Subject: folding inspection drone, 120 a year

Hello,

We equip the crews who inspect power lines, masts and solar farms. We need a battery quadcopter of the 850 mm class (rotor to rotor, diagonally), with a three-axis camera gimbal. It has to fold. We would take 120 a year. It is a premium product: reliability comes before price, but tooling must pay back at that number.

Ready to fly with battery and camera, it should weigh 8.7 kg. It should hover for 40 minutes on one charge, at 1,150 W, from a battery of 43.2 V nominal to suit our chargers. Other payloads up to 2.5 kg go on the same mount, which supplies 24 V at 2 A and Ethernet.

Folded, with the propellers taken off, it must fit a case of 380 x 320 x 550 mm inside. Crews fold it, change the battery and change the payload by hand, without tools. The battery must not go in the wrong way round. The aircraft must survive landing on one corner at 1 m/s. It flies in dry weather only.

The camera should look 40 degrees up and 100 degrees down, stay level in a 40 degree bank, turn a full circle either way, and follow at 150 degrees a second. We specify the four sensors: a zoom camera, a thermal core, a wide camera and a rangefinder. They look through windows of 20, 15, 9 and 9 mm; the largest body is 23 x 57 x 41 mm.

We expect a maker with machining, sheet metal, printing and electronics assembly in house, and the usual suppliers for castings, mouldings, composites, forgings, springs, motors and surface treatment.

Regards,
Purchasing, inspection equipment

---

**From flying weight to layout**

1. **Weight and power.** The estimate is battery 3.8 kg, core and avionics 1.9, landing gear 0.4, four arms 2.1, four rotors 0.8 and gimbal 0.9: 9.9 kg before cables. Hover takes 97 N. Through four 546 mm propellers the ideal power is 97 N x 6.5 m/s = 630 W. At an assumed overall efficiency of 55% that is about 1,150 W.

2. **Battery.** Forty minutes at 1,150 W take 767 Wh. Twelve cells in series give 43.2 V. Three 5 Ah cells in parallel would hold 648 Wh, which is too little; four hold 864 Wh. The 48 cells lie crosswise, six long and eight high, in an upright pack behind the avionics.

3. **Rotors.** The arms lie 42 degrees from the sideways axis. The closest rotors are then 850 x sin 42 = 569 mm apart, which leaves 23 mm between propeller tips. With 2.5 kg in place of the camera the aircraft weighs about 11.5 kg, or 28 N a rotor. I size each rotor for 64 N. At an assumed propeller efficiency of 65% that takes 64 N x 10.6 m/s / 0.65, about 1,040 W at the shaft, or 1.7 N m at 6,000 rpm. The 185 rpm/V motor gives 1.5 N m rated and 55 A x 0.0516 N m/A = 2.8 N m at peak. Full thrust is therefore for short bursts.

4. **Fold.** From hinge to pod end an arm is 351 mm. Folded level, front and rear arms would pass each other and span about 555 mm. The aircraft's height takes the case's longest side, which leaves 380 mm. So the arms hang down 86 degrees, inside the height that the legs need anyway.

**Joints that fold but don't rattle**

5. **Arm hinge.** The pivot lies 13 mm under the tube's axis, so lift closes the joint. 64 N x 315 mm = 20 N m presses the faces together. A sprung hook over the joint carries only the arm's weight and landing shocks. At rest that is at most 7.3 N x 315 mm over a 31 mm lever, about 74 N. Its face is an 8 degree eccentric, which takes up wear and is self-locking. Disc springs squeeze the tongue to about 1.4 N m of friction, so that a released arm doesn't drop freely. Base, socket and hook are 7075-T6.

6. **Arm tube.** Carbon, 25 x 22 mm. At the socket's mouth 64 N x 277 mm = 17.7 N m gives 29 MPa. It also houses the speed controller's leads.

7. **Core.** One milled 6061-T6 band with a floor takes the four hinges and both legs. Shell and cover carry little and can be 1.8 mm nylon. A load-bearing shell would put every hinge screw into plastic.

**Coming down on one corner**

8. **Legs.** I take 500 N on one rubber bumper, 114.5 mm ahead of the leg: 57 N m. At the leg's upper socket its lean adds 500 N x 62 mm = 31 N m. Together they make 65 N m, or 173 MPa in the plain 20 x 17 mm tube. The 18 x 15 mm skid tube sees 171 MPa beside the tee. Two pressed 4 mm dowels, 10 mm apart, hold each leg without play. Bracket, socket and tee are 7075-T6; the estimate for bracket and tee is 340 MPa against a yield of about 500.

**Changing things by hand**

9. **Battery.** It drops in from above. Two guide pins stand off centre in its grooves, so it enters one way only and is aligned before the blind-mate connector meets. A sprung slide snaps over the lid. The handle leaves 29 mm for fingers.

10. **Payload mount.** A screwed plate would need tools, so I use a bayonet with one wide lug and two narrow ones. It turns 70 degrees, and an index plunger drops into a notch. Five sprung contacts carry ground, 24 V, one Ethernet pair and a presence signal. Four silicone dampers carry the mount; 25 N is about 6 N each. Anti-drop pins back up the rubber.

**Holding the picture still**

11. **Drives.** Gearing would save current but add backlash, which a zoom lens shows. Three equal direct drives, 38 mm across, give 0.1 N m rated and 0.25 N m at peak.
   - Yaw: 0.85 kg at an assumed 60 mm radius of gyration, brought to 150 degrees a second in 0.1 s, needs 0.08 N m.
   - Roll: about 0.69 kg, an estimated 1.2 mm off its axis, needs 0.008 N m to hold.
   - Pitch: 0.51 kg, 1.5 mm off its axis, needs 0.0075 N m.
   - Two 688 bearings carry each drive. A head on the hollow shaft holds the bell, so the load doesn't hang on a press fit.

12. **Camera head.** With its lid, the milled 6061-T6 housing is 96 mm wide and 52 high. The head stands 8 mm beside the roll axis and 17 mm ahead of yaw, against the weight of the drives, and a brass weight trims it. A finger on the yaw arm stops roll at 55 degrees, so that no hand winds up the harness.

13. **Leads.** Two power wires and a signal lead run through each hinge and tube, with slack beside the battery for folding. A 12-way slip ring lets yaw turn without winding up. At worst the gimbal draws 11 W of electronics, two drives at 4.3 W and one at its 27 W peak: 47 W of the 48 W supplied. The controller is therefore set to give the peak to one drive at a time.

**Making 120 a year**

- Milled 6061-T6: core, pods and most gimbal links. Milled 7075-T6: hinges, brackets and propeller hubs. Pockets have corner radii for the cutter; there is no tooling to repay.
- Turned: drive bases and bells, release parts, posts, pivot sleeves and nuts. Pivot sleeve, nut and drive bell have their concentric fits cut in one chucking.
- Laser-cut sheet: belly plate, bulkhead, deck and camera lid in 5052; damper plates in 6061-T6 with wide bends; copper cell plates.
- Printed PA12: shell, cover, battery case, lid, cell holders and terminal guard. A mould for the shell would need slides for its side panels and tail vents.
- Moulded EPDM: the bumpers, the only moulded pieces made for this aircraft.
- Also made to drawing: FR4 boards for power distribution, battery management and encoders; coiled stainless springs; cut foam.
- Bought: carbon tubes and blades, motors, controllers, cells, avionics, sensors, bearings, dampers, connectors and slip ring.

**Building and servicing it**

1. Fit posts, bulkhead with boards, and belly plate to the core.
2. Build each arm aside and hinge it on. Choose the shim under the disc springs until the fold turns at 1.4 N m.
3. Feed the leads outward, fit the controller and close the pod.
4. Fit autopilot, deck and receiver; then shell, cover and legs.
5. Fit the payload mount. Build the gimbal, plugging in each lead before its drive is closed, and twist it in.
6. Weld and close the pack, drop it in and fit its latch.
7. Fit the propellers last.

For service, a pod cover comes off with four screws and a propeller with two.

**Answer to the brief**

- 850 mm class, three axes: met, 850 mm.
- 8.7 kg: missed. The estimate is 9.9 kg before cables; the cells alone are 48 x 68 g = 3.3 kg. Three cells in parallel would save 0.8 kg, but 9.1 kg is still too heavy and 648 Wh too little, so I ask the buyer: is 9.9 kg plus cables acceptable?
- 40 minutes at 1,150 W: power missed, time to be tested. The rotors alone take 1,150 W, at an assumed efficiency; 28 W of electronics bring hover to about 1,180 W before the cables' weight. Forty minutes of that use 91% of the charge. I ask the buyer: is that power acceptable?
- 43.2 V: met, 12 x 3.6 V. Charging needs a lead to the pack's own connector; I need the charger's plug type from the buyer.
- 2.5 kg payload: met on thrust, 64 N against 28 N a rotor; flight time with it is shorter. The rubber dampers under that load are to be tested.
- 24 V at 2 A: met, by a converter output and contacts rated 2 A each. Ethernet: met only for single-pair payloads; ordinary two-pair Ethernet needs an adapter. It isn't in the model yet: a bought 24 V converter from 100BASE-T1, which the computer and the camera speak over their one pair, to 100BASE-TX. On the payload's side of the plug its weight and current would cut into the 2.5 kg and 2 A, so supply and mount must first be raised by its share.
- Case: met, 334 x 280 x 490 mm with propellers off.
- No tools for folding, battery or payload: met. Taking the propellers off for the case does need a hexagon key.
- Battery one way round: met, the guide pins stand 22.4 mm off centre.
- Corner landing at 1 m/s: to be tested. First the assumed 500 N must be worked out: 9.9 kg brings 5 J, which takes 20 mm of give at an evenly rising force. The leg tube's pin holes, left out of the 173 MPa, need a sum too.
- Camera: 45 degrees up, 120 down, 50 of roll and a full circle of yaw each way, all met. 150 degrees a second: to be tested; the drives are set for 200.
- Sensors and windows: met, with windows of 20, 15, 9 and 9 mm and room for the 23 x 57 x 41 mm body.
- Dry weather: met. Motors are vented, and only narrow gaps protect the gimbal.
- Price and tooling: not costed; there is one mould, whose price must be set against 480 bumpers a year before release.
- Reliability: not shown; the life of hinges, latches and connectors has to be tested.

Weak spots, still open: the camera must face forward while the arms fold, since the front pods pass it by an estimated 2.7 mm. Nothing parks the yaw axis, and only the washers' friction holds folded blades in transport. The yaw arm needs a parking catch and the blades a strap. I accept that each hinge needs its own shim.

Open points, not yet settled in the model that follows:
- Weight and hover power: hold up the release until the buyer has answered.
- Ethernet adapter, yaw catch, blade strap and charging lead: to be drawn.

design.py (build123d, millimetres) builds the pieces and their assembly, and ends with product, the parts list, where each made piece names the folder of its shop programs. Its other words: bodies: what moves as one, the first standing still; joins: how the copies of a body hold; joints: a tree, each at 0 in the pose drawn; stops: copies that meet at the end of a range; springs: their two ends; cables: drawn only; order: each copy with the way it comes from, and how far; show: about six seconds of the product at work; yearly: how many are made in a year; spec: the ratings, loads, sizes and flows of such a product; drives: what moves each axis; tools: tool points with their payload; balances: it walks, flies, swims or balances. Part 1 of 4:

FILE: design.py
"""Folding inspection quadcopter, 850 mm class, with a three-axis camera gimbal. The nose points to -y."""

import functools
import math

from build123d import *


# Airframe
MOTOR_R = 425  # centre to each rotor
ARM_Z = 400  # floor to the arm tubes
ARM_ANGLE = 42  # from the x axis
ARM_ANGLES = (-ARM_ANGLE, ARM_ANGLE, 180 - ARM_ANGLE, 180 + ARM_ANGLE)
PROP_ANGLES = (92, 96, -93, -85)  # how each propeller stands to its arm
ARM_TUBE, ARM_TUBE_BORE = 25, 22
TUBE_FROM, TUBE_TO = 120, 373  # along the arm

# Fuselage. A row is a level section: z, nose y, half nose, y where the side begins, half width, y where it ends, half tail, tail y
BAND_Z0, BAND_Z1 = 373, 416
BELLY_Z, CHANNEL_Z, RAIL_Z = 252, 456, 466
HALF_WIDTH, NOSE_BOW = 62, 5.5
PAD_R, PAD_HALF = 100, 17  # the faces that carry the hinges
PAD_Y = (PAD_R - HALF_WIDTH * math.cos(math.radians(ARM_ANGLE))) / math.sin(math.radians(ARM_ANGLE))
BAND = (102, 47, PAD_Y, HALF_WIDTH, 94, 50, 104)
LOWER_ROWS = [(BELLY_Z, 67, 40, 50, 53, 62, 38, 84), (266, 88, 44, 64, 59.5, 76, 42, 100), (277, 95, 46, 72, HALF_WIDTH, 86, 46, 102), (BAND_Z0, *BAND)]
UPPER_ROWS = [(BAND_Z1, *BAND), (450, 99, 46, 78, HALF_WIDTH, 86, 48, 102), (461, 91, 46, 72, 57, 82, 47, 99), (RAIL_Z, 80, 45, 63, 51, 76, 45, 92)]
SHELL_WALL, SHELL_FLOOR = 1.8, 2
PANEL_HALF, PANEL_DEPTH, PANEL_FOOT, PANEL_TOP, BROW_PANEL_Z = 38, 3, 260, 367, 425
SIDE_PANELS, SIDE_PANEL_Z, SIDE_PANEL_DEPTH = ((-69, -24), (-18, 76)), (281, 366), 2.5
VENTS, VENT_PITCH, VENT_Z = 7, 8, (300, 438)  # slots in the tail
COVER_PORT, SHELL_PORT = (-68, 432), (33, 271)  # y and z of the small breather holes in each side
PAYLOAD_HOLE = 24  # passes the payload lead's plug

# Core
CORE_WALL, CORE_LIP = 3, 2
BOSS_POCKETS, BOSS_POCKET_D, BOSS_POCKET_DEPTH = [(sx * 70.5, sy * 54) for sx in (1, -1) for sy in (1, -1)], 16, 17  # lighten the hinge bosses
EDGE_BREAK = 0.3  # on the band's rims and the pockets' mouths, which the hand meets
FLOOR_Z0, FLOOR_Z1 = BAND_Z0 - CORE_LIP, 374
LEG_PAD_X, LEG_PAD_HALF = 66, 22
CABLE_WINDOW = (43.5, 58, -57, -25)  # x and y
POSTS = [(sx * 46.5, y) for sx in (1, -1) for y in (-10, 50)]
POST_D, POST_STUD = 6, 8

# Belly plate, bulkhead and avionics
PLATE_Z0, PLATE_T, PLATE_HALF = BELLY_Z + SHELL_FLOOR, 2, 50.5
PLATE_Z1 = PLATE_Z0 + PLATE_T
SHELL_SCREWS = [(-15, 58), (15, 58)]
BATTERY_FEET = [(sx * 31, y) for sx in (1, -1) for y in (-30, 66)]
BULKHEAD_Y, BULKHEAD_T, BULKHEAD_HALF, BULKHEAD_FLANGE, BULKHEAD_BEND = -46, 1.5, 36, 17, 1.5
LEAD_NOTCH, LEAD_NOTCH_Z = 14, 270
BULKHEAD_SCREWS = [(-24, -56), (24, -56)]
STANDOFF_L, STACK_L = 6, 15
PDB_Z, PDB_W, PDB_H, BOARD_T = 313, 58, 68, 1.6
PDB_HOLES = [(sx * 24, sy * 29) for sx in (1, -1) for sy in (1, -1)]
ARM_PLUGS = [(15, 10, 0), (15, -10, 0), (-15, -10, 180), (-15, 10, 180)]  # x, y and the way that the mouth faces
PLUG_PITCH, ARM_PIN, ARM_PLUG_L = 7.2, 2.7, 23  # XT60PW
PLUG_PINS = [(0, sy * PLUG_PITCH / 2) for sy in (1, -1)]  # plus, on the left as one looks out of the mouth, and minus
PLUG_LEGS, LEG_SLOT = [(6, sy * 6.75) for sy in (1, -1)], (2, 1)
TERMINALS, TERMINAL_HOLE, TERMINAL_W, TERMINAL_H = [(sx * 6.5, -8) for sx in (1, -1)], 6.5, 10, 7  # plus, minus
LUG_T, LUG_BARREL, LUG_L = 1.5, 7, 16
GUARD_T, GUARD_H = 1.2, 3.5  # an insulating sheet over the lugs, and its bosses, which leave 2.3 for the computer's solder tails
COMPUTER_Z = BOARD_T + STACK_L + GUARD_H  # over the distribution board's back
POLES_AT, POLE_D, POLE_TAIL, POLE_SHROUD, POLE_WELL, TAB_HOLE = [(sx * 7, -2) for sx in (1, -1)], 8, 6, 10.6, 4, 4
CONNECTOR_HALF_X, CONNECTOR_HALF_Y = 14, 9
CONVERTER_Z, CONVERTER_EARS = 357, 29
AUTOPILOT_Y, AUTOPILOT_PAD = -77, 3
DECK_POSTS, DECK_POST_L, DECK_T = [(sx * 42, y) for sx in (1, -1) for y in (-86, -63)], 60, 1.5
DECK_Z = FLOOR_Z1 + DECK_POST_L
RECEIVER_AT, RECEIVER_SCREWS = (-21.5, -76), [(0, 8), (0, -8)]  # its antenna stands level with the top of the cells
COMPASS_AT, COMPASS_H = (38, -84), 5  # in the corner that is farthest from the supply's current
RADIO_AT, RADIO_EARS, RADIO_EAR_T, RADIO_H = (0, -85), [(22, 0), (-22, 0)], 3, 16  # under the core's floor, which screens the receiver from it
ANTENNA_AT, ANTENNA_TURN, ANTENNA_LEAN = (52.3, -85.8, 325), 34, 3
BUTTON_AT, SERVICE_AT = (22, -60), (22, -78)

# Battery
CELL_D, CELL_L, CELL_PITCH, CELL_COLUMNS, CELL_ROWS = 21.2, 70.2, 22.4, 6, 8
BATTERY_Y, BATTERY_HALF, BATTERY_L, CASE_WALL, BATTERY_PLAY = 27, 40.5, 140, 1.6, 0.4
BATTERY_FRONT, BATTERY_BACK = BATTERY_Y - BATTERY_L / 2, BATTERY_Y + BATTERY_L / 2
BATTERY_Z0, CASE_RIM, BATTERY_Z1, PACK_Z, HANDLE_Z = PLATE_Z1 + 3, 459, 462, 364, 490
FOOT_TAPER, FOOT_TAPER_H, GUIDE_Z, COLLAR_H = 3, 8, 420, 6  # the cover's guides hold the pack within 1.4 mm at the core's floor
KEYS, KEY_D, KEY_PLAY, GUIDE_PIN_L = [(sx * (BATTERY_HALF + 0.8), BATTERY_Y - CELL_PITCH) for sx in (1, -1)], 5, 0.3, 26  # off centre, so that the pack goes in one way only
COAMING_Z, LID_LAP, GASKET_T, LID_LIP = CHANNEL_Z + 1, 2.6, 3, 4.4  # the gasket takes up 0.6 either way in the case's height
HOLDER_X0, HOLDER_X1, HOLDER_RIM = 25, 36.6, 0.6
HOLDER_L, HOLDER_H = CELL_COLUMNS * CELL_PITCH + 2 * HOLDER_RIM, CELL_ROWS * CELL_PITCH + 2 * HOLDER_RIM
BUS_T, BUS_EDGE, BUS_BEND, BUS_TAB = 0.3, 8, 0.5, 10
BMS_Z, BMS_W, BMS_L, TAP_X = 270, 68, 134, 32
PACK_VOLTS, PACK_AMPS, ARM_AMPS = 43.2, 140, 55  # the pack gives the four arms their peak for ten seconds
SENSED_CELLS, THERMISTOR_X = [(3, 6), (4, 4), (5, 7)], 23.5  # column and row
BMS_HOLES = [(sx * 30, sy * CELL_PITCH) for sx in (1, -1) for sy in (1, -1)]
SOCKET_Y, SOCKET_H, MATE_GAP = -27, 7, 1
SOCKET_SCREWS = [(sx * 11, SOCKET_Y + 6) for sx in (-1, 1)]
POLE_SCREWS, POLE_FLANGE, SHELF_H = [(sx * 11, POLES_AT[0][1] + sy * 8.5) for sx in (1, -1) for sy in (1, -1)], 3.4, 9  # hold plug and board on the holders' shelves
LID_SCREW_X, LID_SCREW_Z, SCREW_PAD, LATCH_POST, POST_NOTCH = 17, 455.5, 1.2, (0, -53), 4
SLIDE_HALF, SLIDE_H, SLIDE_TAIL, SLIDE_WEB, SLIDE_HOOK, SLIDE_TRAVEL, SLIDE_GAP = 9, 6, 16, 3.8, 5, 5.5, 0.7  # the battery latch
SLIDE_RAMP = 6.5  # reaches 2.1 past the lid's lip while the latch rides on the case
SLIDE_BORE, SLIDE_SEAT, SLIDE_WIRE, SLIDE_FREE = 11, 1.5, 0.5, 22.5  # its spring gives 4 N shut and 9 N open
SLIDE_SPRING_L = SLIDE_BORE + SLIDE_TRAVEL + SLIDE_SEAT

# Arm hinge, in the arm's frame: x out along the arm from the centre, z up from the tube's axis
SPLIT_X, BASE_HALF, BASE_TOP, BASE_BOTTOM = 116, 16, 15, -21
PIVOT_X, PIVOT_Z, PIVOT_D, FOLD = 110, -13, 5, 86
TONGUE_HALF, TONGUE_R, BUSH_D, BUSH_FLANGE, HEEL = 7, 5.5, 7, 1, 6.2
SLEEVE_FLANGE, DISCS_H, PIVOT_L = 2.2, 5.15, 35  # disc springs squeeze the tongue to 1.4 N m, which stops a dropped arm and keeps it folded
SHIM_T = 0.5  # chosen from 0 to 1.5 at assembly, until the fold turns at that torque
CHEEK_HALF, CHEEK_STEP, FLANGE_D = 14, 4.6, 11.4  # the cheeks are sunk under a step, which keys the flat on the sleeve's flange
RUB_HALF = TONGUE_HALF + BUSH_FLANGE  # the tongue over its bushes
CHEEK_L, NUT_HEAD = CHEEK_HALF - RUB_HALF, 7
SLEEVE_L = CHEEK_L + 0.3
PIN_SEAT = PIVOT_L - DISCS_H - SHIM_T - SLEEVE_FLANGE - SLEEVE_L - 2 * RUB_HALF  # the pin's shoulder is tightened to 2 N m on this floor in the nut
HINGE_DOWEL, DOWEL_PRESS = (5.5, 11.5), 0.02  # clocks the arm
BASE_SCREWS = [(sy * 11.3, z) for sy in (1, -1) for z in (8.5, -3)]
BASE_SCREW_SINK, PILOT_D, PILOT_L, CABLE_BORE = 4.5, 16, 2, 13
LINER_BORE, LINER_X = 12.2, 78
SOCKET_D, SOCKET_END, TOOTH_X = 29, 148, 120
PINCH_X, PINCH_Z, SLIT_X, TUBE_SCREW_X, TUBE_SCREW_Y, RIB_Z = 143, -15.5, 127, 131, 14.1, 15.6
LATCH_X, LATCH_Z, LATCH_HALF, PADDLE_HALF, LATCH_TAIL = 110, 18.5, 4, 10, 9.5
HOOK_DEPTH, HOOK_WEDGE, THROAT_Z = 1.7, 8, 21  # the hook's face is an eccentric, which draws the joint tight on a self-locking slope
LATCH_RESERVE = 6  # degrees that the hook can sink further before the latch's foot meets the base
LATCH_LIFT = math.degrees(math.asin((LATCH_Z - BASE_TOP) / LATCH_TAIL))
SPRING_X, SPRING_Z, SPRING_D, SPRING_WIRE, SPRING_L, SPRING_FREE = 104, 8, 4, 0.6, 11.3, 14.4  # 10 N, which is 4.3 N at the paddle

# Pod, about the motor's axis
POD_X0, POD_X1, POD_HALF, POD_CORNER = -58, 36, 24, 9
POD_TOP, POD_SEAM, POD_BOTTOM, POD_BEVEL = -3, -15.5, -31, 5
POD_DECK, POD_WALL = 3.5, 2
CLAMP_X0, CLAMP_X1, CLAMP_HALF, CLAMP_FLANGE, CLAMP_BORE_END = -84, -36.5, 19.5, 7.5, -39
CLAMP_GAP = 0.1  # a side: the flanges seat before the cap can yield
CLAMP_SCREWS = [(x, sy * 16.3) for x in (-74, -62) for sy in (1, -1)]
COVER_SCREWS = [(x, sy * (POD_HALF - 7)) for x in (POD_X0 + 7, POD_X1 - 7) for sy in (1, -1)]
POD_PIN_X, LEAD_HOLE_X = -71, 24
POD_DRAINS = [(POD_X0 + 7, 0), (POD_X1 - 7, 0)]
ESC_X, ESC_EARS, ESC_L, ESC_W = -1, 19, 50, 28

# Motor and propeller
MOTOR_D, MOTOR_H, MOTOR_FOOT, MOTOR_SEAT, MOTOR_SHAFT = 68, 32, 8, 2, 8
MOTOR_HOLES = [(sx * 11.3, sy * 11.3) for sx in (1, -1) for sy in (1, -1)]  # 4 x M4 on a 32 mm circle
MOTOR_BEARINGS, STATOR_D, STATOR_Z, STATOR_H, SLOTS, POLES = (4, 19), 62, 11, 13, 24, 28
HUB_Z = POD_TOP + MOTOR_H + MOTOR_SEAT
HUB_L, HUB_W, HUB_T, HUB_GAP, HUB_PLATE_T, HUB_BLOCK = 52, 22, 4.5, 7.2, 2.8, 7.5
BLADE_BOLT_L, HUB_H = 14, HUB_T + HUB_GAP + HUB_PLATE_T  # the bolt's shoulder goes through reamed seats in hub and plate, so that its thread bears no shear
HUB_SCREWS = [(0, 7.5), (0, -7.5)]
BLADE_PIVOT, BLADE_T, BLADE_NECK, PTFE_T, WAVE_T = 17, 5, 7, 0.8, 0.5
PROP_R = 273  # 21.5 inch
BLADE_ROWS = [(31, -6, 6, 0.3, -0.3, 4.2), (42, -10, 9, 1, -1, 4.8), (54, -13, 20, 2, -3, 4.8), (66, -14, 30, 2.5, -5, 4.5), (90, -15, 29, 2.5, -4.5, 4),
              (130, -15, 25, 2.5, -3.5, 3.3), (180, -15, 19, 2.5, -2.2, 2.6), (230, -15, 12, 2.5, -0.7, 1.9), (260, -14.5, 8, 2.5, 0.2, 1.5), (PROP_R, -10, 5, 2.5, 1, 1.1)]  # radius; y and z of leading and trailing edge; thickness

# Landing gear, in the leg's frame: z up the leg from the skid
SKID_X, SKID_Z, SKID_HALF, SPLAY = 151, 16, 132, 10
LEG_TUBE, LEG_TUBE_BORE, LEG_SLEEVE, SKID_TUBE, SKID_TUBE_BORE = 20, 17, 24, 18, 15
LEG_TOP_Z, LEG_DOWEL_PITCH, LEG_SOCKET_L, LEG_FORK = 395, 10, 30, 9
LEG_L = (LEG_TOP_Z - SKID_Z) / math.cos(math.radians(SPLAY))
LEG_TUBE_FROM, LEG_TUBE_TO, LEG_PIN_Z = 15, LEG_L - 9, LEG_L - 20
BRACKET_T, FORK_HALF, BRACKET_Z, BRACKET_X1, LEG_DOWEL = 4, 13, (375, 414.5), 97, 4
BRACKET_SCREWS = [(sy * 17.5, z) for sy in (1, -1) for z in (380, 409.5)]  # beside the fork, in reach of a straight driver
TEE_HALF, TEE_H, TEE_R, TEE_SLEEVE, TEE_SLIT, TEE_SLIT_TOP = 13, 41, 12.5, 23, 2.5, 32.5
TEE_SCREW_Z, TEE_PIN_Z, TEE_PLAY = 11.5, 27, 0.05  # one screw pinches both tubes, and a pin keys the leg
TEE_WELL, TEE_WELL_Z = 6, 7  # a hole in the socket's floor, into which the slit runs out from both sides
BUMPER_D, BUMPER_L, BUMPER_GROOVES = 2 * SKID_Z, 35, (14, 23)

# Payload mount
GIMBAL_Y, GIMBAL_Z = -50, 125  # where yaw and roll cross
MOUNT_SCREWS = [(sx * 19, y) for y in (-56, -20) for sx in (1, -1)]
ADAPTER_T, ADAPTER_HALF, ADAPTER_Y = 3.5, 24, (-78, -14)
MOUNT_T, MOUNT_BEND, DAMPER_TILT, DAMPER_Y, DAMPER_GAP, DAMPER_ARM, DAMPER_EYE, DAMPER_NECK = 2.5, 6.5, 30, 42, 13, 12, 21, 8
UPPER_PLATE_Z, UPPER_BEND_X, UPPER_REACH, LOWER_PLATE_Z = BELLY_Z - ADAPTER_T - MOUNT_T, 36, 19.5, 233.5
LOWER_REACH = UPPER_REACH + (LOWER_PLATE_Z - UPPER_PLATE_Z + (DAMPER_GAP + MOUNT_T) * math.cos(math.radians(DAMPER_TILT))) / math.sin(math.radians(DAMPER_TILT))
LOWER_BEND_X = UPPER_BEND_X + (UPPER_REACH - LOWER_REACH) * math.cos(math.radians(DAMPER_TILT)) - (DAMPER_GAP + MOUNT_T) * math.sin(math.radians(DAMPER_TILT))
RELEASE_D, RELEASE_H, RELEASE_SCREW_R, RELEASE_SINK = 48, 7.6, 20.5, 3.6
PLUG_D, PLUG_FLANGE = 42, 3
PLUG_NECK, PLUG_LUGS, LUG_H, PLUG_CONE, PLUG_SLEEVE, PLUG_H = 25, 33, 4.5, 1.5, 15.5, 19
LUGS, TWIST, NOTCH_PLAY = [(167, 217), (297, 327), (57, 87)], 70, 5  # from and to, when locked; the wide one is the key
LOCK_ANGLE, LOCK_Z, LOCK_PIN, LOCK_TRAVEL, LOCK_RAMP = 180, 3.8, 3, 3.5, 28
TWIST_STOP_R, TWIST_STOP_D = 15, 2.5
SEAL_CORD, SEAL_SQUEEZE = 1.5, 0.25  # the O-ring seats the lugs with about 30 N
SLIP_RING_D, SLIP_RING_L = 12.5, 20
PLUG_PLAY, DROP_SLACK = 0.2, 2.5

# Gimbal drive, three alike: z from the bell's face to the back of the base
DRIVE_D, DRIVE_L, BELL_L, BELL_FLOOR, BELL_BORE, DRIVE_GAP, BELL_SEAM = 38, 24, 17, 3.5, 36, 0.4, 10.5
DRIVE_TUBE, DRIVE_BEARINGS, DRIVE_SHAFT, DRIVE_BORE = 19, (5, 13), 8, 5.5
DRIVE_SEAT, DRIVE_PILOT = 10, 12  # the shaft's press fit in the bell, and its head, which centres the link
DRIVE_STATOR_D, DRIVE_STATOR_Z, DRIVE_STATOR_H, DRIVE_STATOR_BACK = 32, 5.5, 10, 1.6  # 90 mm2 of copper: 4.3 W at 0.1 N m, 27 W at 0.25
ENCODER_Z, ENCODER_T, ENCODER_D, ENCODER_BORE, ENCODER_SCREWS, PHASE_HOLE = 19.5, 1, 27, 13.8, [(0, 11.3), (0, -11.3)], (-12, 0)
MAGNET_D, MAGNET_H, SENSOR_R, SENSOR_ANGLE = 13, 3, 9.4, 42  # the sensor lies in the magnet's middle plane: 108 mT radially, 41 mT across
HEADER_R, HARNESS_ANGLE, HEADER_H = 9.2, -30, 3.9  # the encoder's socket, and its height with a plug in
PHASE_R, PHASE_ANGLES, PHASE_H = 10, (131, 229), 1.4  # the two 2 A sockets of the phases, for the harness and for the stator
LEAD_ROOM_D, LEAD_ROOM = 23.5, 1.6  # a pocket for the leads in what closes each drive
RECESS_D, SPIGOT_BORE, SPIGOT_L, COLLAR_D = ENCODER_D + 0.6, 25, 1, 4.5  # pilots of the drives and of the yoke's arms
BELL_SCREW_R, BASE_SCREW_R = 12, 16.3
DRIVE_BEARING, IDLER_BEARING = (8, 16, 5), (5, 11, 5)  # 688 and 685
BEARING_PRESS, SHAFT_PLAY = 0.012, 0.02  # outer rings are pressed; inner rings slide on, and are bonded under the wave spring's 15 N
PRELOAD_T = 0.6

# Gimbal links and head: the yaw arm about the point where yaw and roll cross, the yoke about that of roll and pitch, the head about its middle
HEAD_X, HEAD_Y = 8, -17  # the head stands beside the roll axis and ahead of the yaw axis, against the weight of the pitch and roll drives
HEAD_HALF, HEAD_FRONT, HEAD_BACK, HEAD_H, HEAD_BEZEL, HEAD_BEVEL = 48, -48, 45, 26, 1.5, 1.2
HEAD_SIDE, HEAD_FLOOR, HEAD_LID, HEAD_NOSE, HEAD_TAIL = 2.7, 2, 2, 3.5, 1.8
LID_SCREWS = [(sx * (HEAD_HALF - 4), y) for sx in (1, -1) for y in (HEAD_FRONT + 4, HEAD_BACK - 4)]
ZOOM, THERMAL, WIDE, RANGER = (-26.5, 1.5, 31, 20), (31, 2, 25, 15), (6, 10.5, 14, 9), (6, -8, 14, 9)  # x, z, ring, glass
CONTROLLER_X, CONTROLLER_Y, CONTROLLER_FEET = -6, 35, (-24, 24)
FLOOR_SCREWS = [(ZOOM[0], -26), (ZOOM[0], 12), (THERMAL[0], -30), (THERMAL[0], -14), (RANGER[0], -30), (RANGER[0], -6), *((CONTROLLER_X + x, CONTROLLER_Y) for x in CONTROLLER_FEET)]
WIDE_SCREWS = [(WIDE[0] - 6, -17), (WIDE[0] + 6, -17)]
YOKE_Y0, YOKE_Y1, YOKE_HALF, YOKE_SCREW_Z = 56, 62, 8, 4.8
TRUNNION_T, IDLER_GAP, GROOVE_W = 2.5, 3, 3.2
MOTOR_ARM_X, MOTOR_ARM_T, IDLER_X, IDLER_T, IDLER_D = HEAD_X - HEAD_HALF - DRIVE_L, 4.5, HEAD_X + HEAD_HALF + IDLER_GAP, 6.5, 22
TRUNNION_PILOT, TRUNNION_PILOT_L = 8, 2
PITCH_UP, PITCH_DOWN = 45, 120
STOP_R, STOP_D, STOP_ANGLE, STOP_DEPTH, STOP_BEYOND = 8.3, 2, 55, 1.9, 5  # keeps a hand from winding up the head's harness
ROLL_RANGE = 50
ROLL_STOP_Z, ROLL_STOP_T, ROLL_STOP_LAP = 21.5, 4, 4  # a finger over the roll drive, on which the yoke's bar stops just beyond its range
WEIGHT_AT, WEIGHT_D, WEIGHT_H = (35.5, 34), 14, 47  # balances the pitch drive and the zoom camera
YAW_Z = LOWER_PLATE_Z - PLUG_FLANGE - DRIVE_L - GIMBAL_Z  # the yaw bell's face
YAW_HUB_T, YAW_ARM_HALF, YAW_ARM_T, ROLL_Y, ROLL_DISC_T = 5.5, 9, 9, HEAD_Y + YOKE_Y1 + DRIVE_L, 6
YAW_SCREW_SINK, HUB_BEVEL, HUB_BEVEL_ARC = 2.8, 1.2, 270
ROLL_WAY, BACK_GROOVE = ROLL_Y + YAW_ARM_T / 2, 3.2
GROOVES_MEET = 29  # side and back groove end here, where the arm is thick enough to leave a wall of 1.6
ARM_WAY = [(30, 80), (39.5, 80), (ROLL_WAY, 119.5 - ROLL_WAY), (ROLL_WAY, GROOVES_MEET)]  # the cable's way down the yaw arm

STAND = (Align.CENTER, Align.CENTER, Align.MIN)
HANG = (Align.CENTER, Align.CENTER, Align.MAX)
CUT, KEEP = Mode.SUBTRACT, Mode.INTERSECT
X, Y, Z = Vector(1, 0, 0), Vector(0, 1, 0), Vector(0, 0, 1)
PITCH = {2: 0.4, 2.5: 0.45, 3: 0.5, 4: 0.7, 5: 0.8, 6: 0.75}  # M6 is fine
CLEAR = {2: 2.4, 2.5: 2.9, 3: 3.4, 4: 4.5}


def polar(r, angle):
    return r * math.cos(math.radians(angle)), r * math.sin(math.radians(angle))


def circle_of(r, count, first=0):
    return [polar(r, first + 360 * k / count) for k in range(count)]


def spun(x, y, angle):
    c, s = polar(1, angle)
    return x * c - y * s, x * s + y * c


def mirrored(half):
    """An outline from its +x half."""
    return [*half, *((-p[0], *p[1:]) for p in reversed(half) if p[0])]


def outline(points):
    """A face within corners (x, y) or (x, y, radius)."""
    corners = []
    for before, here, after in zip(points[-1:] + points[:-1], points, points[1:] + points[:1]):
        p, r = Vector(*here[:2]), here[2] if len(here) > 2 else 0
        a, b = (Vector(*before[:2]) - p).normalized(), (Vector(*after[:2]) - p).normalized()
        half = math.radians(a.get_angle(b)) / 2
        corners.append((p + a * r / math.tan(half), p + (a + b).normalized() * (r / math.sin(half) - r), p + b * r / math.tan(half)) if r else (p,))
    edges = []
    for corner, following in zip(corners, corners[1:] + corners[:1]):
        if len(corner) == 3:
            edges.append(Edge.make_three_point_arc(*corner))
        if (following[0] - corner[-1]).length > 1e-6:
            edges.append(Edge.make_line(corner[-1], following[0]))
    return Face(Wire(edges))


def rectangle(x0, x1, y0, y1, r=0):
    return outline([(x0, y0, r), (x1, y0, r), (x1, y1, r), (x0, y1, r)])


def prism(sketch, axis, start, end, mode=Mode.ADD):
    """Extrudes a sketch in (x, y) along Z, in (x, z) along Y, or in (y, z) along X."""
    plane = {Z: Plane.XY.offset(start), Y: Plane.XZ.offset(-start), X: Plane.YZ.offset(start)}[axis]
    extrude(plane * sketch, end - start, dir=axis, mode=mode)


def block(x0, x1, y0, y1, z0, z1, r=0, mode=Mode.ADD):
    prism(rectangle(x0, x1, y0, y1, r), Z, z0, z1, mode)


def turned(profile, mode=Mode.ADD):
    """Revolves corners (r, z) about Z."""
    revolve(Plane.XZ * outline(profile), Axis.Z, mode=mode)


def ring(outside, bore, z0, z1, mode=Mode.ADD):
    turned([(bore / 2, z0), (outside / 2, z0), (outside / 2, z1), (bore / 2, z1)], mode)


def facing(axis, level, points):
    """Places on the face at that level of an axis, each with its z out of the face along the axis."""
    spot = lambda a, b: (level, a, b) if axis.X else (a, level, b) if axis.Y else (a, b, level)
    return [Location(Plane(spot(*p), x_dir=Y if axis.X else X, z_dir=axis)) for p in points]


def bosses(places, d, height, mode=Mode.ADD):
    with Locations(*places):
        Cylinder(d / 2, height, align=STAND, mode=mode)


def holes(places, d, depth, lead=0):
    with Locations(*places):
        Cylinder(d / 2, depth, align=HANG, mode=CUT)
        if lead:
            Cone(d / 2, d / 2 + lead, lead, align=HANG, mode=CUT)


def tapped(places, d, depth):
    """Blind threads, drilled three pitches deeper."""
    holes(places, d, depth)
    holes(places, d - PITCH[d], depth + 3 * PITCH[d])


def reamed(places, d, depth):
    """Blind dowel holes, drilled deeper."""
    holes(places, d, depth)
    holes(places, round(d - 0.2, 1), depth + 1.2)


def countersunk(places, d, depth):
    holes(places, CLEAR[d], depth, lead=1.15 * d - CLEAR[d] / 2)


def groove(points, width):
    """A slot of even width along corners (x, y)."""
    with BuildSketch() as slot:
        for a, b in zip(points, points[1:]):
            SlotCenterPoint(((a[0] + b[0]) / 2, (a[1] + b[1]) / 2), b, width)
    return slot.sketch


def slot(length, width):
    return groove([((width - length) / 2, 0), ((length - width) / 2, 0)], width)


def disc_on_bar(d, x0, x1, y0, y1, blend=4):
    """A disc about the origin, blended into a bar."""
    with BuildSketch() as sketch:
        Circle(d / 2)
        add(rectangle(x0, x1, y0, y1))
        fillet([v for v in sketch.vertices() if abs(math.hypot(v.X, v.Y) - d / 2) < 1e-3 and min(abs(v.X), abs(v.Y)) > 1e-3], blend)
    return sketch.sketch


# Fuselage

def plan(row, inset=0):
    """The fuselage's level outline."""
    nose, nose_half, side_from, half, side_to, tail_half, tail = row
    r = max(3 - inset, 1)
    return outline(mirrored([(0, inset - nose - NOSE_BOW, 6 * nose_half), (nose_half - inset / 2, inset - nose, r), (half - inset, inset / 3 - side_from, r),
                             (half - inset, side_to - inset / 2, r), (tail_half - inset / 2, tail - inset, r)]))


def skin(rows, inset=0, lifts=(0, 0, 0, 0)):
    return Solid.make_loft([(Pos(0, 0, row[0] + lift) * plan(row[1:], inset)).outer_wire() for row, lift in zip(rows, lifts)], ruled=True)


def nose_panel(z0, z1, floor, more=0):
    """What a sunk panel with sloping edges takes out of the nose, down to the floor skin."""
    edge = lambda y, wider: (Plane.XZ.offset(-y) * rectangle(-PANEL_HALF - wider, PANEL_HALF + wider, z0 - wider, z1 + wider, 4)).outer_wire()
    with BuildPart() as panel:
        add(Solid.make_loft([edge(-120, more + 2), edge(-60 + more, more - 3)], ruled=True))
        add(floor, mode=CUT)
    return panel.part


def side_panels(more=0):
    """What the sunk panels with sloping edges take out of the sides; more: a wall behind them."""
    z0, z1 = SIDE_PANEL_Z
    level = lambda sx, y0, y1, depth, less: (Plane.YZ.offset(sx * (HALF_WIDTH - depth)) * rectangle(y0 + less, y1 - less, z0 + less, z1 - less, 3)).outer_wire()
    return [Solid.make_loft([level(sx, *span, depth + more, depth - 0.4 * more) for depth in (-1, SIDE_PANEL_DEPTH)], ruled=True) for sx in (1, -1) for span in SIDE_PANELS]


def breathers(at, x):
    places = [p for sx in (1, -1) for p in facing(sx * X, sx * (x + 2), [at])]
    holes(places, 2, 6)
    holes(places, 4.5, 2.6)


def tail_vents(z, height):
    for k in range(VENTS):
        x = (k - (VENTS - 1) / 2) * VENT_PITCH
        prism(rectangle(x - 1.5, x + 1.5, z - height / 2, z + height / 2, 1.4), Y, 98.5, 110, CUT)


def battery_outline(more=0):
    return rectangle(-BATTERY_HALF - more, BATTERY_HALF + more, BATTERY_Y - BATTERY_L / 2 - more, BATTERY_Y + BATTERY_L / 2 + more, 5 + more)


ANTENNAS = [Pos(sx * ANTENNA_AT[0], *ANTENNA_AT[1:]) * Rot(0, 0, -sx * ANTENNA_TURN) * Rot(0, sx * (ANTENNA_LEAN - 90), 0) for sx in (1, -1)]


def make_lower_shell():
    with BuildPart() as room:
        add(skin(LOWER_ROWS, SHELL_WALL, (SHELL_FLOOR, 1, 0.5, 1)))
        add([nose_panel(PANEL_FOOT, PANEL_TOP, skin(LOWER_ROWS, PANEL_DEPTH + SHELL_WALL, (SHELL_FLOOR + 0.3, 1.2, 0.6, 2)), SHELL_WALL), *side_panels(SHELL_WALL)], mode=CUT)
        with Locations(*ANTENNAS):
            Box(44, 10, 1.5, align=HANG, mode=CUT)  # leaves a flat pad
    with BuildPart() as shell:
        add(skin(LOWER_ROWS))
        add([nose_panel(PANEL_FOOT, PANEL_TOP, skin(LOWER_ROWS, PANEL_DEPTH, (0.5, 0.25, 0.1, 1))), *side_panels()], mode=CUT)
        add(room.part, mode=CUT)
        tail_vents(VENT_Z[0], 30)
        breathers(SHELL_PORT, HALF_WIDTH - 1.4)
        holes(facing(-Z, BELLY_Z, SHELL_SCREWS), CLEAR[3], 3)
        holes(facing(-Z, BELLY_Z, POSTS + KEYS + SOCKET_SCREWS), 6.6, SHELL_FLOOR + 0.1)
        holes(facing(-Z, BELLY_Z, MOUNT_SCREWS), 8.5, 3)
        holes(facing(-Z, BELLY_Z, [(0, GIMBAL_Y)]), PAYLOAD_HOLE, 3)
    return shell.part


def make_upper_cover():
    ceiling, seat, stop = CHANNEL_Z - SHELL_FLOOR, LID_LAP + 0.3, LATCH_POST[1] - SLIDE_TAIL - SLIDE_TRAVEL
    land = rectangle(-BATTERY_HALF - seat, BATTERY_HALF + seat, BATTERY_FRONT - seat, 120, 5 + seat)
    with BuildPart() as room:
        add(skin(UPPER_ROWS, SHELL_WALL, (-1, -1, -1, -1)))
        block(-70, 70, -120, 120, ceiling, RAIL_Z, mode=CUT)
        add(nose_panel(BROW_PANEL_Z, RAIL_Z, skin(UPPER_ROWS, 2 + SHELL_WALL, (0, -1.5, -1.5, -1.5)), SHELL_WALL), mode=CUT)
    with BuildPart() as channel:
        prism(outline(mirrored([(31, CHANNEL_Z, 4), (42, RAIL_Z + 4)])), Y, -120, 120)  # leaves the two raised rails
        prism(land, Z, CHANNEL_Z, RAIL_Z + 4)
        prism(land, Z, CHANNEL_Z, COAMING_Z, CUT)  # a raised seat for the battery's gasket
    with BuildPart() as guides:  # a collar with four corner guides
        prism(battery_outline(BATTERY_PLAY + CASE_WALL), Z, GUIDE_Z, ceiling)
        block(8 - BATTERY_HALF, BATTERY_HALF - 8, -120, 120, GUIDE_Z, ceiling - COLLAR_H, mode=CUT)
        block(-70, 70, BATTERY_FRONT + 8, BATTERY_BACK - 8, GUIDE_Z, ceiling - COLLAR_H, mode=CUT)
    with BuildPart() as slideway:  # for the battery latch
        block(-SLIDE_HALF - 2.25, SLIDE_HALF + 2.25, stop - 3.5, LATCH_POST[1] + 3, CHANNEL_Z, CHANNEL_Z + SLIDE_H, 1)
        block(-SLIDE_HALF - 0.25, SLIDE_HALF + 0.25, stop, 0, CHANNEL_Z, RAIL_Z, mode=CUT)
        prism(groove([(0, CHANNEL_Z + SLIDE_H / 2), (0, RAIL_Z)], SPRING_D + 0.3), Y, stop - SLIDE_SEAT, stop, CUT)
    with BuildPart() as cover:
        add(skin(UPPER_ROWS))
        add(channel.part, mode=CUT)
        add(nose_panel(BROW_PANEL_Z, CHANNEL_Z + 2, skin(UPPER_ROWS, 2)), mode=CUT)
        add(room.part, mode=CUT)
        add([guides.part, slideway.part])
        holes(facing(Z, CHANNEL_Z, [LATCH_POST]), 4.2, SHELL_FLOOR)
        prism(battery_outline(BATTERY_PLAY), Z, GUIDE_Z, RAIL_Z, CUT)
        bosses(facing(-Z, CHANNEL_Z, KEYS), KEY_D, SHELL_FLOOR + COLLAR_H)
        for x, y in POSTS:
            prism(groove([(x, y), (math.copysign(BATTERY_HALF, x), y)], 6.2), Z, RAIL_Z - 8, RAIL_Z, CUT)
        holes(facing(Z, RAIL_Z, POSTS), CLEAR[3], 13)
        holes(facing(Z, CHANNEL_Z, [BUTTON_AT, SERVICE_AT]), 12.2, 3)
        breathers(COVER_PORT, HALF_WIDTH)
        tail_vents(VENT_Z[1], 16)
    return cover.part


RADIO_SCREWS = [(RADIO_AT[0] + x, RADIO_AT[1] + y) for x, y in RADIO_EARS]


def make_core():
    nose, nose_half, side_from, half, side_to, tail_half, tail = BAND
    pad_x, pad_y = spun(PAD_R, -PAD_HALF, ARM_ANGLE)
    valley = pad_y - (pad_x - half) * math.tan(math.radians(ARM_ANGLE))
    band = [(0, -nose - NOSE_BOW, 6 * nose_half), (nose_half, -nose, 3), (half, -side_from, 6.5), (pad_x, -pad_y, 1), (half, -valley, 6.5), (LEG_PAD_X, -LEG_PAD_HALF, 3),
            (LEG_PAD_X, LEG_PAD_HALF, 3), (half, valley, 6.5), (pad_x, pad_y, 1), (half, side_from, 6.5), (half, side_to, 3), (tail_half, tail, 3)]
    inner = half - CORE_WALL
    well = [(0, CORE_WALL - nose - NOSE_BOW, 6 * nose_half), (45, CORE_WALL - nose, 6.5), (53, -87, 6.5), (53, -65, 3), (inner, -57, 6.5), (inner, 57, 6.5), (53, 65, 3), (53, 78, 3), (inner - 1, 86, 6.5), (inner - 1, side_to - 0.5, 6.5), (tail_half - 1, tail - CORE_WALL, 6.5)]
    x0, x1, y0, y1 = CABLE_WINDOW
    with BuildPart() as core:
        prism(outline(mirrored(band)), Z, BAND_Z0, BAND_Z1)
        chamfer(core.faces().filter_by(Plane.XY).edges(), EDGE_BREAK)
        prism(plan(BAND, SHELL_WALL + 0.25), Z, FLOOR_Z0, BAND_Z1 + CORE_LIP)  # lips for shell and cover
        prism(outline(mirrored(well)), Z, FLOOR_Z1, BAND_Z1 + CORE_LIP, CUT)
        prism(battery_outline(BATTERY_PLAY), Z, FLOOR_Z0, FLOOR_Z1, CUT)
        for sx in (1, -1):
            block(sx * x0, sx * x1, y0, y1, FLOOR_Z0, FLOOR_Z1, 4.2, CUT)
            holes(facing(sx * X, sx * LEG_PAD_X, BRACKET_SCREWS), 4, LEG_PAD_X - inner)
        holes(facing(Z, FLOOR_Z1, POSTS + [LATCH_POST] + BULKHEAD_SCREWS), CLEAR[3], FLOOR_Z1 - FLOOR_Z0)
        holes(facing(Z, FLOOR_Z1, DECK_POSTS + RADIO_SCREWS), 3, FLOOR_Z1 - FLOOR_Z0)
        for arm in ARMS:
            centre = [arm * p for p in facing(X, PAD_R, [(0, 0)])]
            holes(centre, CABLE_BORE, 29)
            holes(centre, PILOT_D, PILOT_L + 0.5, lead=0.4)
            tapped([arm * p for p in facing(X, PAD_R, BASE_SCREWS)], 4, 10)
            reamed([arm * p for p in facing(X, PAD_R, [HINGE_DOWEL])], 3 - DOWEL_PRESS, 4)
        holes(facing(-Z, BAND_Z0, BOSS_POCKETS), BOSS_POCKET_D, BOSS_POCKET_DEPTH, lead=EDGE_BREAK)
    return core.part


def make_lower_post():
    length = FLOOR_Z0 - PLATE_Z1
    with BuildPart() as post:
        turned([(0, 0), (POST_D / 2 - 0.3, 0), (POST_D / 2, 0.3), (POST_D / 2, length - 0.3), (POST_D / 2 - 0.3, length), (0, length)])
        tapped(facing(Z, length, [(0, 0)]) + facing(-Z, 0, [(0, 0)]), 3, 8)
    return post.part


def make_upper_post():
    length = CHANNEL_Z - SHELL_FLOOR - FLOOR_Z1
    with BuildPart() as post:
        turned([(0, -POST_STUD), (1.1, -POST_STUD), (1.5, 0.4 - POST_STUD), (1.5, 0), (POST_D / 2, 0), (POST_D / 2, length - 0.3), (POST_D / 2 - 0.3, length), (0, length)])
        tapped(facing(Z, length, [(0, 0)]), 3, 8)
    return post.part


def make_guide_pin():
    """Enters the battery's key groove, and sets its foot within 0.3 mm before the connector meets."""
    r = KEY_D / 2
    with BuildPart() as pin:
        turned([(0, 0), (r - 0.3, 0), (r, 0.3), (r, GUIDE_PIN_L - 6), (0.5, GUIDE_PIN_L), (0, GUIDE_PIN_L)])
        tapped(facing(-Z, 0, [(0, 0)]), 3, 8)
    return pin.part


def make_belly_plate():
    with BuildPart() as plate:
        prism(outline(mirrored([(37, -61, 3), (PLATE_HALF, -44, 3), (PLATE_HALF, 57, 3), (35, 76, 3)])), Z, 0, PLATE_T)
        block(-30, 30, -8, 46, 0, PLATE_T, 8, CUT)
        holes(facing(Z, PLATE_T, POSTS + KEYS + SOCKET_SCREWS + MOUNT_SCREWS[:2]), CLEAR[3], PLATE_T)
        holes(facing(Z, PLATE_T, SHELL_SCREWS + MOUNT_SCREWS[2:]), 4.2, PLATE_T)  # clinch nuts
        block(-13, 13, GIMBAL_Y - 20, GIMBAL_Y + 12.5, 0, PLATE_T, 6, CUT)  # for the payload lead and its plug
    return plate.part


BULKHEAD_STANDOFFS = [(x, PDB_Z + y) for x, y in PDB_HOLES] + [(sx * CONVERTER_EARS, CONVERTER_Z) for sx in (1, -1)]


def make_bulkhead():
    t, r, tip = BULKHEAD_T, BULKHEAD_BEND, BULKHEAD_Y - BULKHEAD_FLANGE
    with BuildPart() as bulkhead:
        prism(outline([(tip, PLATE_Z1), (BULKHEAD_Y, PLATE_Z1, r + t), (BULKHEAD_Y, FLOOR_Z0, r + t), (tip, FLOOR_Z0), (tip, FLOOR_Z0 - t),
                       (BULKHEAD_Y - t, FLOOR_Z0 - t, r), (BULKHEAD_Y - t, PLATE_Z1 + t, r), (tip, PLATE_Z1 + t)]), X, -BULKHEAD_HALF, BULKHEAD_HALF)
        prism(rectangle(-LEAD_NOTCH, LEAD_NOTCH, PLATE_Z0 - 10, LEAD_NOTCH_Z, 4), Y, tip, BULKHEAD_Y, CUT)
        prism(rectangle(-POST_NOTCH, POST_NOTCH, FLOOR_Z0 - 2 * POST_NOTCH, FLOOR_Z0 + 10, 3), Y, tip, BULKHEAD_Y, CUT)
        holes(facing(Y, BULKHEAD_Y, BULKHEAD_STANDOFFS) + facing(Z, FLOOR_Z0, BULKHEAD_SCREWS) + facing(-Z, PLATE_Z1, MOUNT_SCREWS[:2]), 4.2, t)
    return bulkhead.part


DECK_SCREWS = [(RECEIVER_AT[0] + x, RECEIVER_AT[1] + y) for x, y in RECEIVER_SCREWS]


def make_avionics_deck():
    with BuildPart() as deck:
        prism(outline(mirrored([(40, -94, 3), (47, -87, 3), (47, -50, 3)])), Z, 0, DECK_T)
        block(12, 35, -88, -55, 0, DECK_T, 4, CUT)  # for the leads
        block(-POST_NOTCH, POST_NOTCH, LATCH_POST[1] - POST_NOTCH, 0, 0, DECK_T, 3, CUT)
        holes(facing(Z, DECK_T, DECK_POSTS + DECK_SCREWS), CLEAR[3], DECK_T)
    return deck.part


PLUG_PLACES = [Pos(x, y, BOARD_T) * Rot(0, 0, angle) for x, y, angle in ARM_PLUGS]


def make_distribution_board():
    with BuildPart() as board:
        block(-PDB_W / 2, PDB_W / 2, -PDB_H / 2, PDB_H / 2, 0, BOARD_T, 3)
        holes(facing(Z, BOARD_T, PDB_HOLES), 3.2, BOARD_T)
        for place in PLUG_PLACES:
            holes([place * Pos(pin) for pin in PLUG_PINS], ARM_PIN, BOARD_T)
            for leg in PLUG_LEGS:
                extrude(place * Pos(leg) * slot(*LEG_SLOT), BOARD_T, dir=-Z, mode=CUT)
        holes(facing(Z, BOARD_T, TERMINALS), TERMINAL_HOLE, BOARD_T)
    return board.part


def make_arm_plug():
    """XT60 socket for a board, with the lead's plug in it; the wires leave along +x, and the keyed side is minus."""
    with BuildPart() as plug:
        prism(outline([(-8, 2.5), (-5.5, 0), (8, 0), (8, 8), (-5.5, 8), (-8, 5.5)]), X, -2, ARM_PLUG_L)
        prism(rectangle(-8.5, 8.5, 7.5, 8.5), X, 7.5, 8.5, CUT)
        bosses(facing(-Z, 0, PLUG_PINS), ARM_PIN - 0.2, 2.5)
        for x, y in PLUG_LEGS:
            block(x - 0.7, x + 0.7, y - 0.25, y + 0.25, -2.5, 2)
    return plug.part


def make_power_terminal():
    half = TERMINAL_W / 2
    with BuildPart() as terminal:
        block(-half, half, -half, half, 0, TERMINAL_H, 0.8)
        bosses(facing(-Z, 0, [(0, 0)]), TERMINAL_HOLE - 0.1, BOARD_T)
        holes(facing(Z, TERMINAL_H, [(0, 0)]), 5, TERMINAL_H + BOARD_T)
    return terminal.part

def make_cable_lug():
    """Its lead leaves along -y."""
    with BuildPart() as lug:
        prism(outline(mirrored([(2, -9), (5, -4, 3), (5, 5, 4.9)])), Z, 0, LUG_T)
        bosses(facing(-Y, -6.5, [(0, LUG_BARREL / 2)]), LUG_BARREL, LUG_L - 6.5)
        holes(facing(Z, LUG_T, [(0, 0)]), 5.3, LUG_T)
    return lug.part


def make_terminal_guard():
    """Lies on the standoffs, at z = 0. A fin parts plus from minus, and three ribs keep the lugs from turning; their screws are tightened through it."""
    (x, y), _ = TERMINALS
    barrel, foot = LUG_BARREL / 2 + 0.4, TERMINAL_H - STACK_L
    with BuildPart() as guard:
        block(-PDB_W / 2, PDB_W / 2, -PDB_H / 2, PDB_H / 2, 0, GUARD_T, 5)
        bosses(facing(Z, 0, PDB_HOLES), 7, GUARD_H)
        block(-0.75, 0.75, y - LUG_L, y + TERMINAL_W / 2 + 1, 2 - STACK_L, 0)
        for x0, x1 in ((barrel - x, x - barrel), (x + barrel, x + barrel + 1.6), (-x - barrel - 1.6, -x - barrel)):
            block(x0, x1, y - LUG_L, y - 11, foot, 0)
        block(-18, 18, 4, PDB_H / 2 - 8, 0, GUARD_T, 4, CUT)  # lets the air through
        holes(facing(Z, GUARD_H, PDB_HOLES), CLEAR[3], GUARD_H)
        holes(facing(Z, GUARD_T, TERMINALS), 4, GUARD_T)
    return guard.part


def make_computer():
    with BuildPart() as computer:
        block(-34, 34, -PDB_H / 2, PDB_H / 2, 0, BOARD_T, 3)
        block(-28, 28, -24, 24, BOARD_T, 18)
        for k in range(7):
            block(-28, 28, 6.4 * k - 21, 6.4 * k - 17.4, 8, 18, mode=CUT)  # heat sink
        block(-17, 17, -17, 17, 8, 19, 3)
        ring(31, 14, 12, 19, CUT)  # fan
        holes(facing(Z, BOARD_T, PDB_HOLES), 3.2, BOARD_T)
    return computer.part


def make_converter():
    with BuildPart() as converter:
        block(-CONVERTER_EARS - 4, CONVERTER_EARS + 4, -5, 5, 0, BOARD_T, 2)
        block(-24, 24, -8, 8, 0, 13, 1.5)
        holes(facing(Z, BOARD_T, [(sx * CONVERTER_EARS, 0) for sx in (1, -1)]), 3.2, BOARD_T)
    return converter.part


def make_autopilot():
    with BuildPart() as autopilot:
        block(-36, 36, -20, 20, 0, 14, 4)  # carrier with its sockets
        block(-19, 19, -19, 19, 14, 31, 3)  # processor and inertial sensors
        for x in (-32, -26, 26, 32):
            for y in (-9, 9):
                block(x - 2, x + 2, y - 6, y + 6, 11, 14, mode=CUT)
    return autopilot.part


def make_autopilot_pad():
    with BuildPart() as pad:
        block(-30, 30, -14, 14, 0, AUTOPILOT_PAD, 3)
    return pad.part


def make_satellite_receiver():
    with BuildPart() as receiver:
        block(-17, 17, -17, 17, 0, 12, 2)
        block(-14, 14, -14, 14, 12, 18, 2)  # ceramic antenna
        holes(facing(-Z, 0, RECEIVER_SCREWS), 3, 6)
    return receiver.part


def make_compass():
    with BuildPart() as compass:
        block(-7, 7, -7, 7, -COMPASS_H, 0, 2)
    return compass.part


def make_radio():
    """Hangs from z = 0."""
    with BuildPart() as radio:
        block(-18, 18, -9, 9, -RADIO_H, 0, 2)
        block(-26, 26, -4, 4, -RADIO_EAR_T, 0, 3)
        holes(facing(Z, 0, RADIO_EARS), CLEAR[3], RADIO_EAR_T)
    return radio.part


def make_antenna():
    with BuildPart() as antenna:
        block(-20, 20, -4, 4, 0, 0.8, 1)
    return antenna.part


def make_service_port():
    """With its cap on."""
    with BuildPart() as port:
        turned([(0, -14), (6, -14), (6, 0), (7, 0), (7, 1.2), (6.5, 1.2), (6.5, 3, 0.8), (0, 3)])
    return port.part


def make_arming_button():
    with BuildPart() as button:
        turned([(0, -14), (6, -14), (6, 0), (7, 0), (7, 1), (6, 1.6), (4.5, 1.6), (4.5, 2.2), (0, 2.4)])
    return button.part


# Battery

CELL_YS = [(k - (CELL_COLUMNS - 1) / 2) * CELL_PITCH for k in range(CELL_COLUMNS)]
CELL_ZS = [(k - (CELL_ROWS - 1) / 2) * CELL_PITCH for k in range(CELL_ROWS)]
GROUP_Z = CELL_ROWS * CELL_PITCH / 4  # the middle of four cells in parallel
GROUP_HALF = 1.5 * CELL_PITCH + BUS_EDGE
WIDE_BUS_HALF, LONG_BUS_HALF = CELL_PITCH / 2 + BUS_EDGE, GROUP_Z + GROUP_HALF
WIDE_BUSES = [((CELL_YS[k] + CELL_YS[k + 1]) / 2, GROUP_Z * (-1) ** k) for k in range(CELL_COLUMNS - 1)]
WIDE_TAPS = [y - math.copysign(6, round(y)) for y, _ in WIDE_BUSES]  # where their balance leads run
END_BUSES = (CELL_YS[0], CELL_YS[-1])
BUS_PADS = [(5 - BMS_W / 2, y) for y in END_BUSES]
TAB_Z = BMS_Z + BOARD_T - PACK_Z
PACK_POLES, POLE_HOLES = ([(x, y + SOCKET_Y - BATTERY_Y) for x, y in points] for points in (POLES_AT, POLE_SCREWS))
LEDGES = (-2 * CELL_PITCH, 2 * CELL_PITCH)


def make_cell():
    """21700 cell, plus at +z. The cap stands over the insulated shoulder."""
    r, h = CELL_D / 2, CELL_L / 2
    with BuildPart() as cell:
        turned([(0, -h), (r, -h), (r, h - 0.3), (7, h - 0.3), (7, h - 0.6), (4.5, h - 0.6), (4.5, h), (0, h)])
    return cell.part


def make_thermistor():
    """Lies on a cell's side, which is at z = 0."""
    with BuildPart() as thermistor:
        block(-5, 5, -2, 2, -0.3, 1.5)
        bosses(facing(X, -5, [(0, -CELL_D / 2)]), CELL_D, 10, CUT)
    return thermistor.part


def make_holder(side, windows):
    """A shelf under the front cell backs the board behind the plug, so that mating bends neither."""
    front, back, own = -BMS_L / 2, CELL_YS[0] + 13, lambda points: [p for p in points if p[0] * side > 0]
    with BuildPart() as holder:
        prism(rectangle(-HOLDER_L / 2, HOLDER_L / 2, -HOLDER_H / 2, HOLDER_H / 2, 3), X, side * HOLDER_X0, side * HOLDER_X1)
        prism(rectangle(front, back, -HOLDER_H / 2, TAB_Z + SHELF_H), X, side * 2, side * (HOLDER_X0 + 3))
        block(side * 2, side * (HOLDER_X0 - 1), front, back, TAB_Z, -HOLDER_H / 2)
        holes(facing(-side * X, 0, [(y, CELL_ZS[0]) for y in CELL_YS[:2]]), CELL_D + 0.3, HOLDER_X0)
        holes(facing(-Z, TAB_Z, own(PACK_POLES)), 12.5, 1.2)  # clears the pole's solder
        holes(facing(-Z, TAB_Z, own(POLE_HOLES)), 1.7, 5)
        feet = facing(-Z, -HOLDER_H / 2, own(BMS_HOLES))
        bosses(feet, 5.6, -HOLDER_H / 2 - TAB_Z)
        holes(facing(-side * X, side * HOLDER_X0, [(y, z) for y in CELL_YS for z in CELL_ZS]), CELL_D + 0.3, CELL_L / 2 - HOLDER_X0)
        holes(facing(-side * X, side * HOLDER_X0, [(y + CELL_PITCH / 2, z + CELL_PITCH / 2) for y in CELL_YS[:-1] for z in CELL_ZS[:-1]]), 7.5, CELL_L / 2 - HOLDER_X0 - 1)  # lighten it
        for y, half, z0, z1 in windows:
            prism(rectangle(y - half - 0.3, y + half + 0.3, z0 - 0.3, z1 + 0.3, 2), X, side * CELL_L / 2, side * HOLDER_X1, CUT)
        holes([foot * Pos(0, 0, -HOLDER_H / 2 - TAB_Z) for foot in feet], 1.7, 6)
    return holder.part


def make_terminal_holder():
    return make_holder(1, [(y, WIDE_BUS_HALF, z - GROUP_HALF, z + GROUP_HALF) for y, z in WIDE_BUSES] + [(y, BUS_EDGE, TAB_Z - 2, GROUP_HALF - GROUP_Z) for y in END_BUSES])


def make_link_holder():
    return make_holder(-1, [(y, BUS_EDGE, -LONG_BUS_HALF, LONG_BUS_HALF) for y in CELL_YS])


def make_bus(half_x, half_y):
    with BuildPart() as bus:
        block(-half_x, half_x, -half_y, half_y, 0, BUS_T, 2)
    return bus.part


def make_wide_bus():
    return make_bus(WIDE_BUS_HALF, GROUP_HALF)


def make_long_bus():
    return make_bus(BUS_EDGE, LONG_BUS_HALF)


def make_terminal_bus():
    top = GROUP_HALF - GROUP_Z - TAB_Z
    with BuildPart() as bus:
        prism(outline([(-BUS_TAB, 0), (BUS_T, 0, BUS_BEND + BUS_T), (BUS_T, top), (0, top), (0, BUS_T, BUS_BEND), (-BUS_TAB, BUS_T)]), Y, -BUS_EDGE, BUS_EDGE)
        prism(rectangle(-BUS_EDGE, BUS_EDGE, -5, top, 2), X, -BUS_TAB, BUS_T, KEEP)
    return bus.part


def make_management_board():
    with BuildPart() as board:
        block(-BMS_W / 2, BMS_W / 2, -BMS_L / 2, BMS_L / 2, 0, BOARD_T, 2)
        holes(facing(Z, BOARD_T, BMS_HOLES + POLE_HOLES), 2.4, BOARD_T)
        holes(facing(Z, BOARD_T, PACK_POLES), POLE_TAIL, BOARD_T)
        holes(facing(Z, BOARD_T, BUS_PADS), TAB_HOLE, BOARD_T)
    return board.part


def make_battery_plug():
    height = SOCKET_H - MATE_GAP
    with BuildPart() as plug:
        block(-CONNECTOR_HALF_X, CONNECTOR_HALF_X, -CONNECTOR_HALF_Y, CONNECTOR_HALF_Y, 0, height, 2)
        block(-CONNECTOR_HALF_X, CONNECTOR_HALF_X, -CONNECTOR_HALF_Y - 4, 0, height - POLE_FLANGE, height, 2)
        for x, y in POLE_SCREWS:
            prism(groove([(x, y), (2 * x, 2 * y)], 4.6), Z, 0, height - POLE_FLANGE, CUT)
        holes(facing(-Z, 0, POLE_SCREWS), 2.4, height)
        bosses(facing(-Z, 0, POLES_AT), POLE_SHROUD, POLE_WELL)
        bosses(facing(Z, height, POLES_AT), POLE_TAIL - 0.2, BOARD_T)
        holes(facing(-Z, -POLE_WELL, POLES_AT), POLE_D + 0.1, POLE_WELL + height - 0.3, lead=0.7)
    return plug.part


def make_battery_socket():
    r, tip = POLE_D / 2, SOCKET_H + 6
    with BuildPart() as pole:
        turned([(0, SOCKET_H - POLE_WELL), (r, SOCKET_H - POLE_WELL), (r, tip - 2), (r - 1.5, tip), (0, tip)])
    with BuildPart() as socket:
        block(-CONNECTOR_HALF_X, CONNECTOR_HALF_X, -CONNECTOR_HALF_Y, CONNECTOR_HALF_Y, 0, SOCKET_H, 2)
        holes(facing(Z, SOCKET_H, POLES_AT), POLE_SHROUD + 0.4, POLE_WELL, lead=0.6)
        with Locations(*POLES_AT):
            add(pole.part)
        holes(facing(-Z, 0, [(x, y - SOCKET_Y) for x, y in SOCKET_SCREWS]), 3, 5.5)
    return socket.part


LID_PLACES = [p for sy in (1, -1) for p in facing(sy * Y, BATTERY_Y + sy * BATTERY_L / 2, [(sx * LID_SCREW_X, LID_SCREW_Z) for sx in (1, -1)])]


def battery_body(inset=0):
    """The case's shape: its foot tapers, to lead it through cover and core."""
    level = lambda z, less: (Pos(0, 0, z) * battery_outline(-less)).outer_wire()
    return Solid.make_loft([level(BATTERY_Z0 + inset, inset + FOOT_TAPER * (1 - inset / FOOT_TAPER_H)), level(BATTERY_Z0 + FOOT_TAPER_H, inset), level(CASE_RIM, inset)], ruled=True)


def make_battery_case():
    back = BATTERY_BACK
    heel = lambda t: outline([(back - 11 - t / 3, BATTERY_Z0 + t), (back + 11 - t / 3, BATTERY_Z0 + 18 + t), (back + 11, BATTERY_Z0 - 5), (back - 11 - t / 3, BATTERY_Z0 - 5)])
    with BuildPart() as room:
        add(battery_body(CASE_WALL))
        prism(heel(CASE_WALL), X, -BATTERY_HALF, BATTERY_HALF, CUT)
        bosses(facing(Z, BATTERY_Z0, KEYS), KEY_D + 2 * (KEY_PLAY + CASE_WALL), CASE_RIM - BATTERY_Z0, CUT)
        for s in (1, -1):
            end = BATTERY_Y + s * BATTERY_L / 2
            block(-LID_SCREW_X - 6, LID_SCREW_X + 6, end, end - s * (CASE_WALL + SCREW_PAD), LID_SCREW_Z - 5, CASE_RIM, mode=CUT)
            for x in (-31, 31):
                block(x - 1, x + 1, end, BATTERY_Y + s * (HOLDER_L / 2 + 0.2), PACK_Z - HOLDER_H / 2, CHANNEL_Z - 1, mode=CUT)  # end rib
            for y in LEDGES:
                block(s * (BMS_W / 2 + 0.5), s * BATTERY_HALF, BATTERY_Y + y - 2, BATTERY_Y + y + 2, BATTERY_Z0, PACK_Z - HOLDER_H / 2, mode=CUT)  # ledge under the holder
                block(s * (HOLDER_X1 + 0.25), s * BATTERY_HALF, BATTERY_Y + y - 1, BATTERY_Y + y + 1, BATTERY_Z0, CASE_RIM, mode=CUT)  # guide rib
    with BuildPart() as case:
        add(battery_body())
        prism(heel(0), X, -BATTERY_HALF, BATTERY_HALF, CUT)
        add(room.part, mode=CUT)
        bosses(facing(Z, BATTERY_Z0, KEYS), KEY_D + 2 * KEY_PLAY, COAMING_Z - BATTERY_Z0, CUT)  # key grooves
        block(-CONNECTOR_HALF_X - 1.5, CONNECTOR_HALF_X + 1.5, BATTERY_FRONT - 3, SOCKET_Y + CONNECTOR_HALF_Y + 1.5, BATTERY_Z0, BATTERY_Z0 + 5, 2, CUT)  # for the socket and its leads
        holes(LID_PLACES, 3.2, CASE_WALL + SCREW_PAD, lead=1.2)
    return case.part
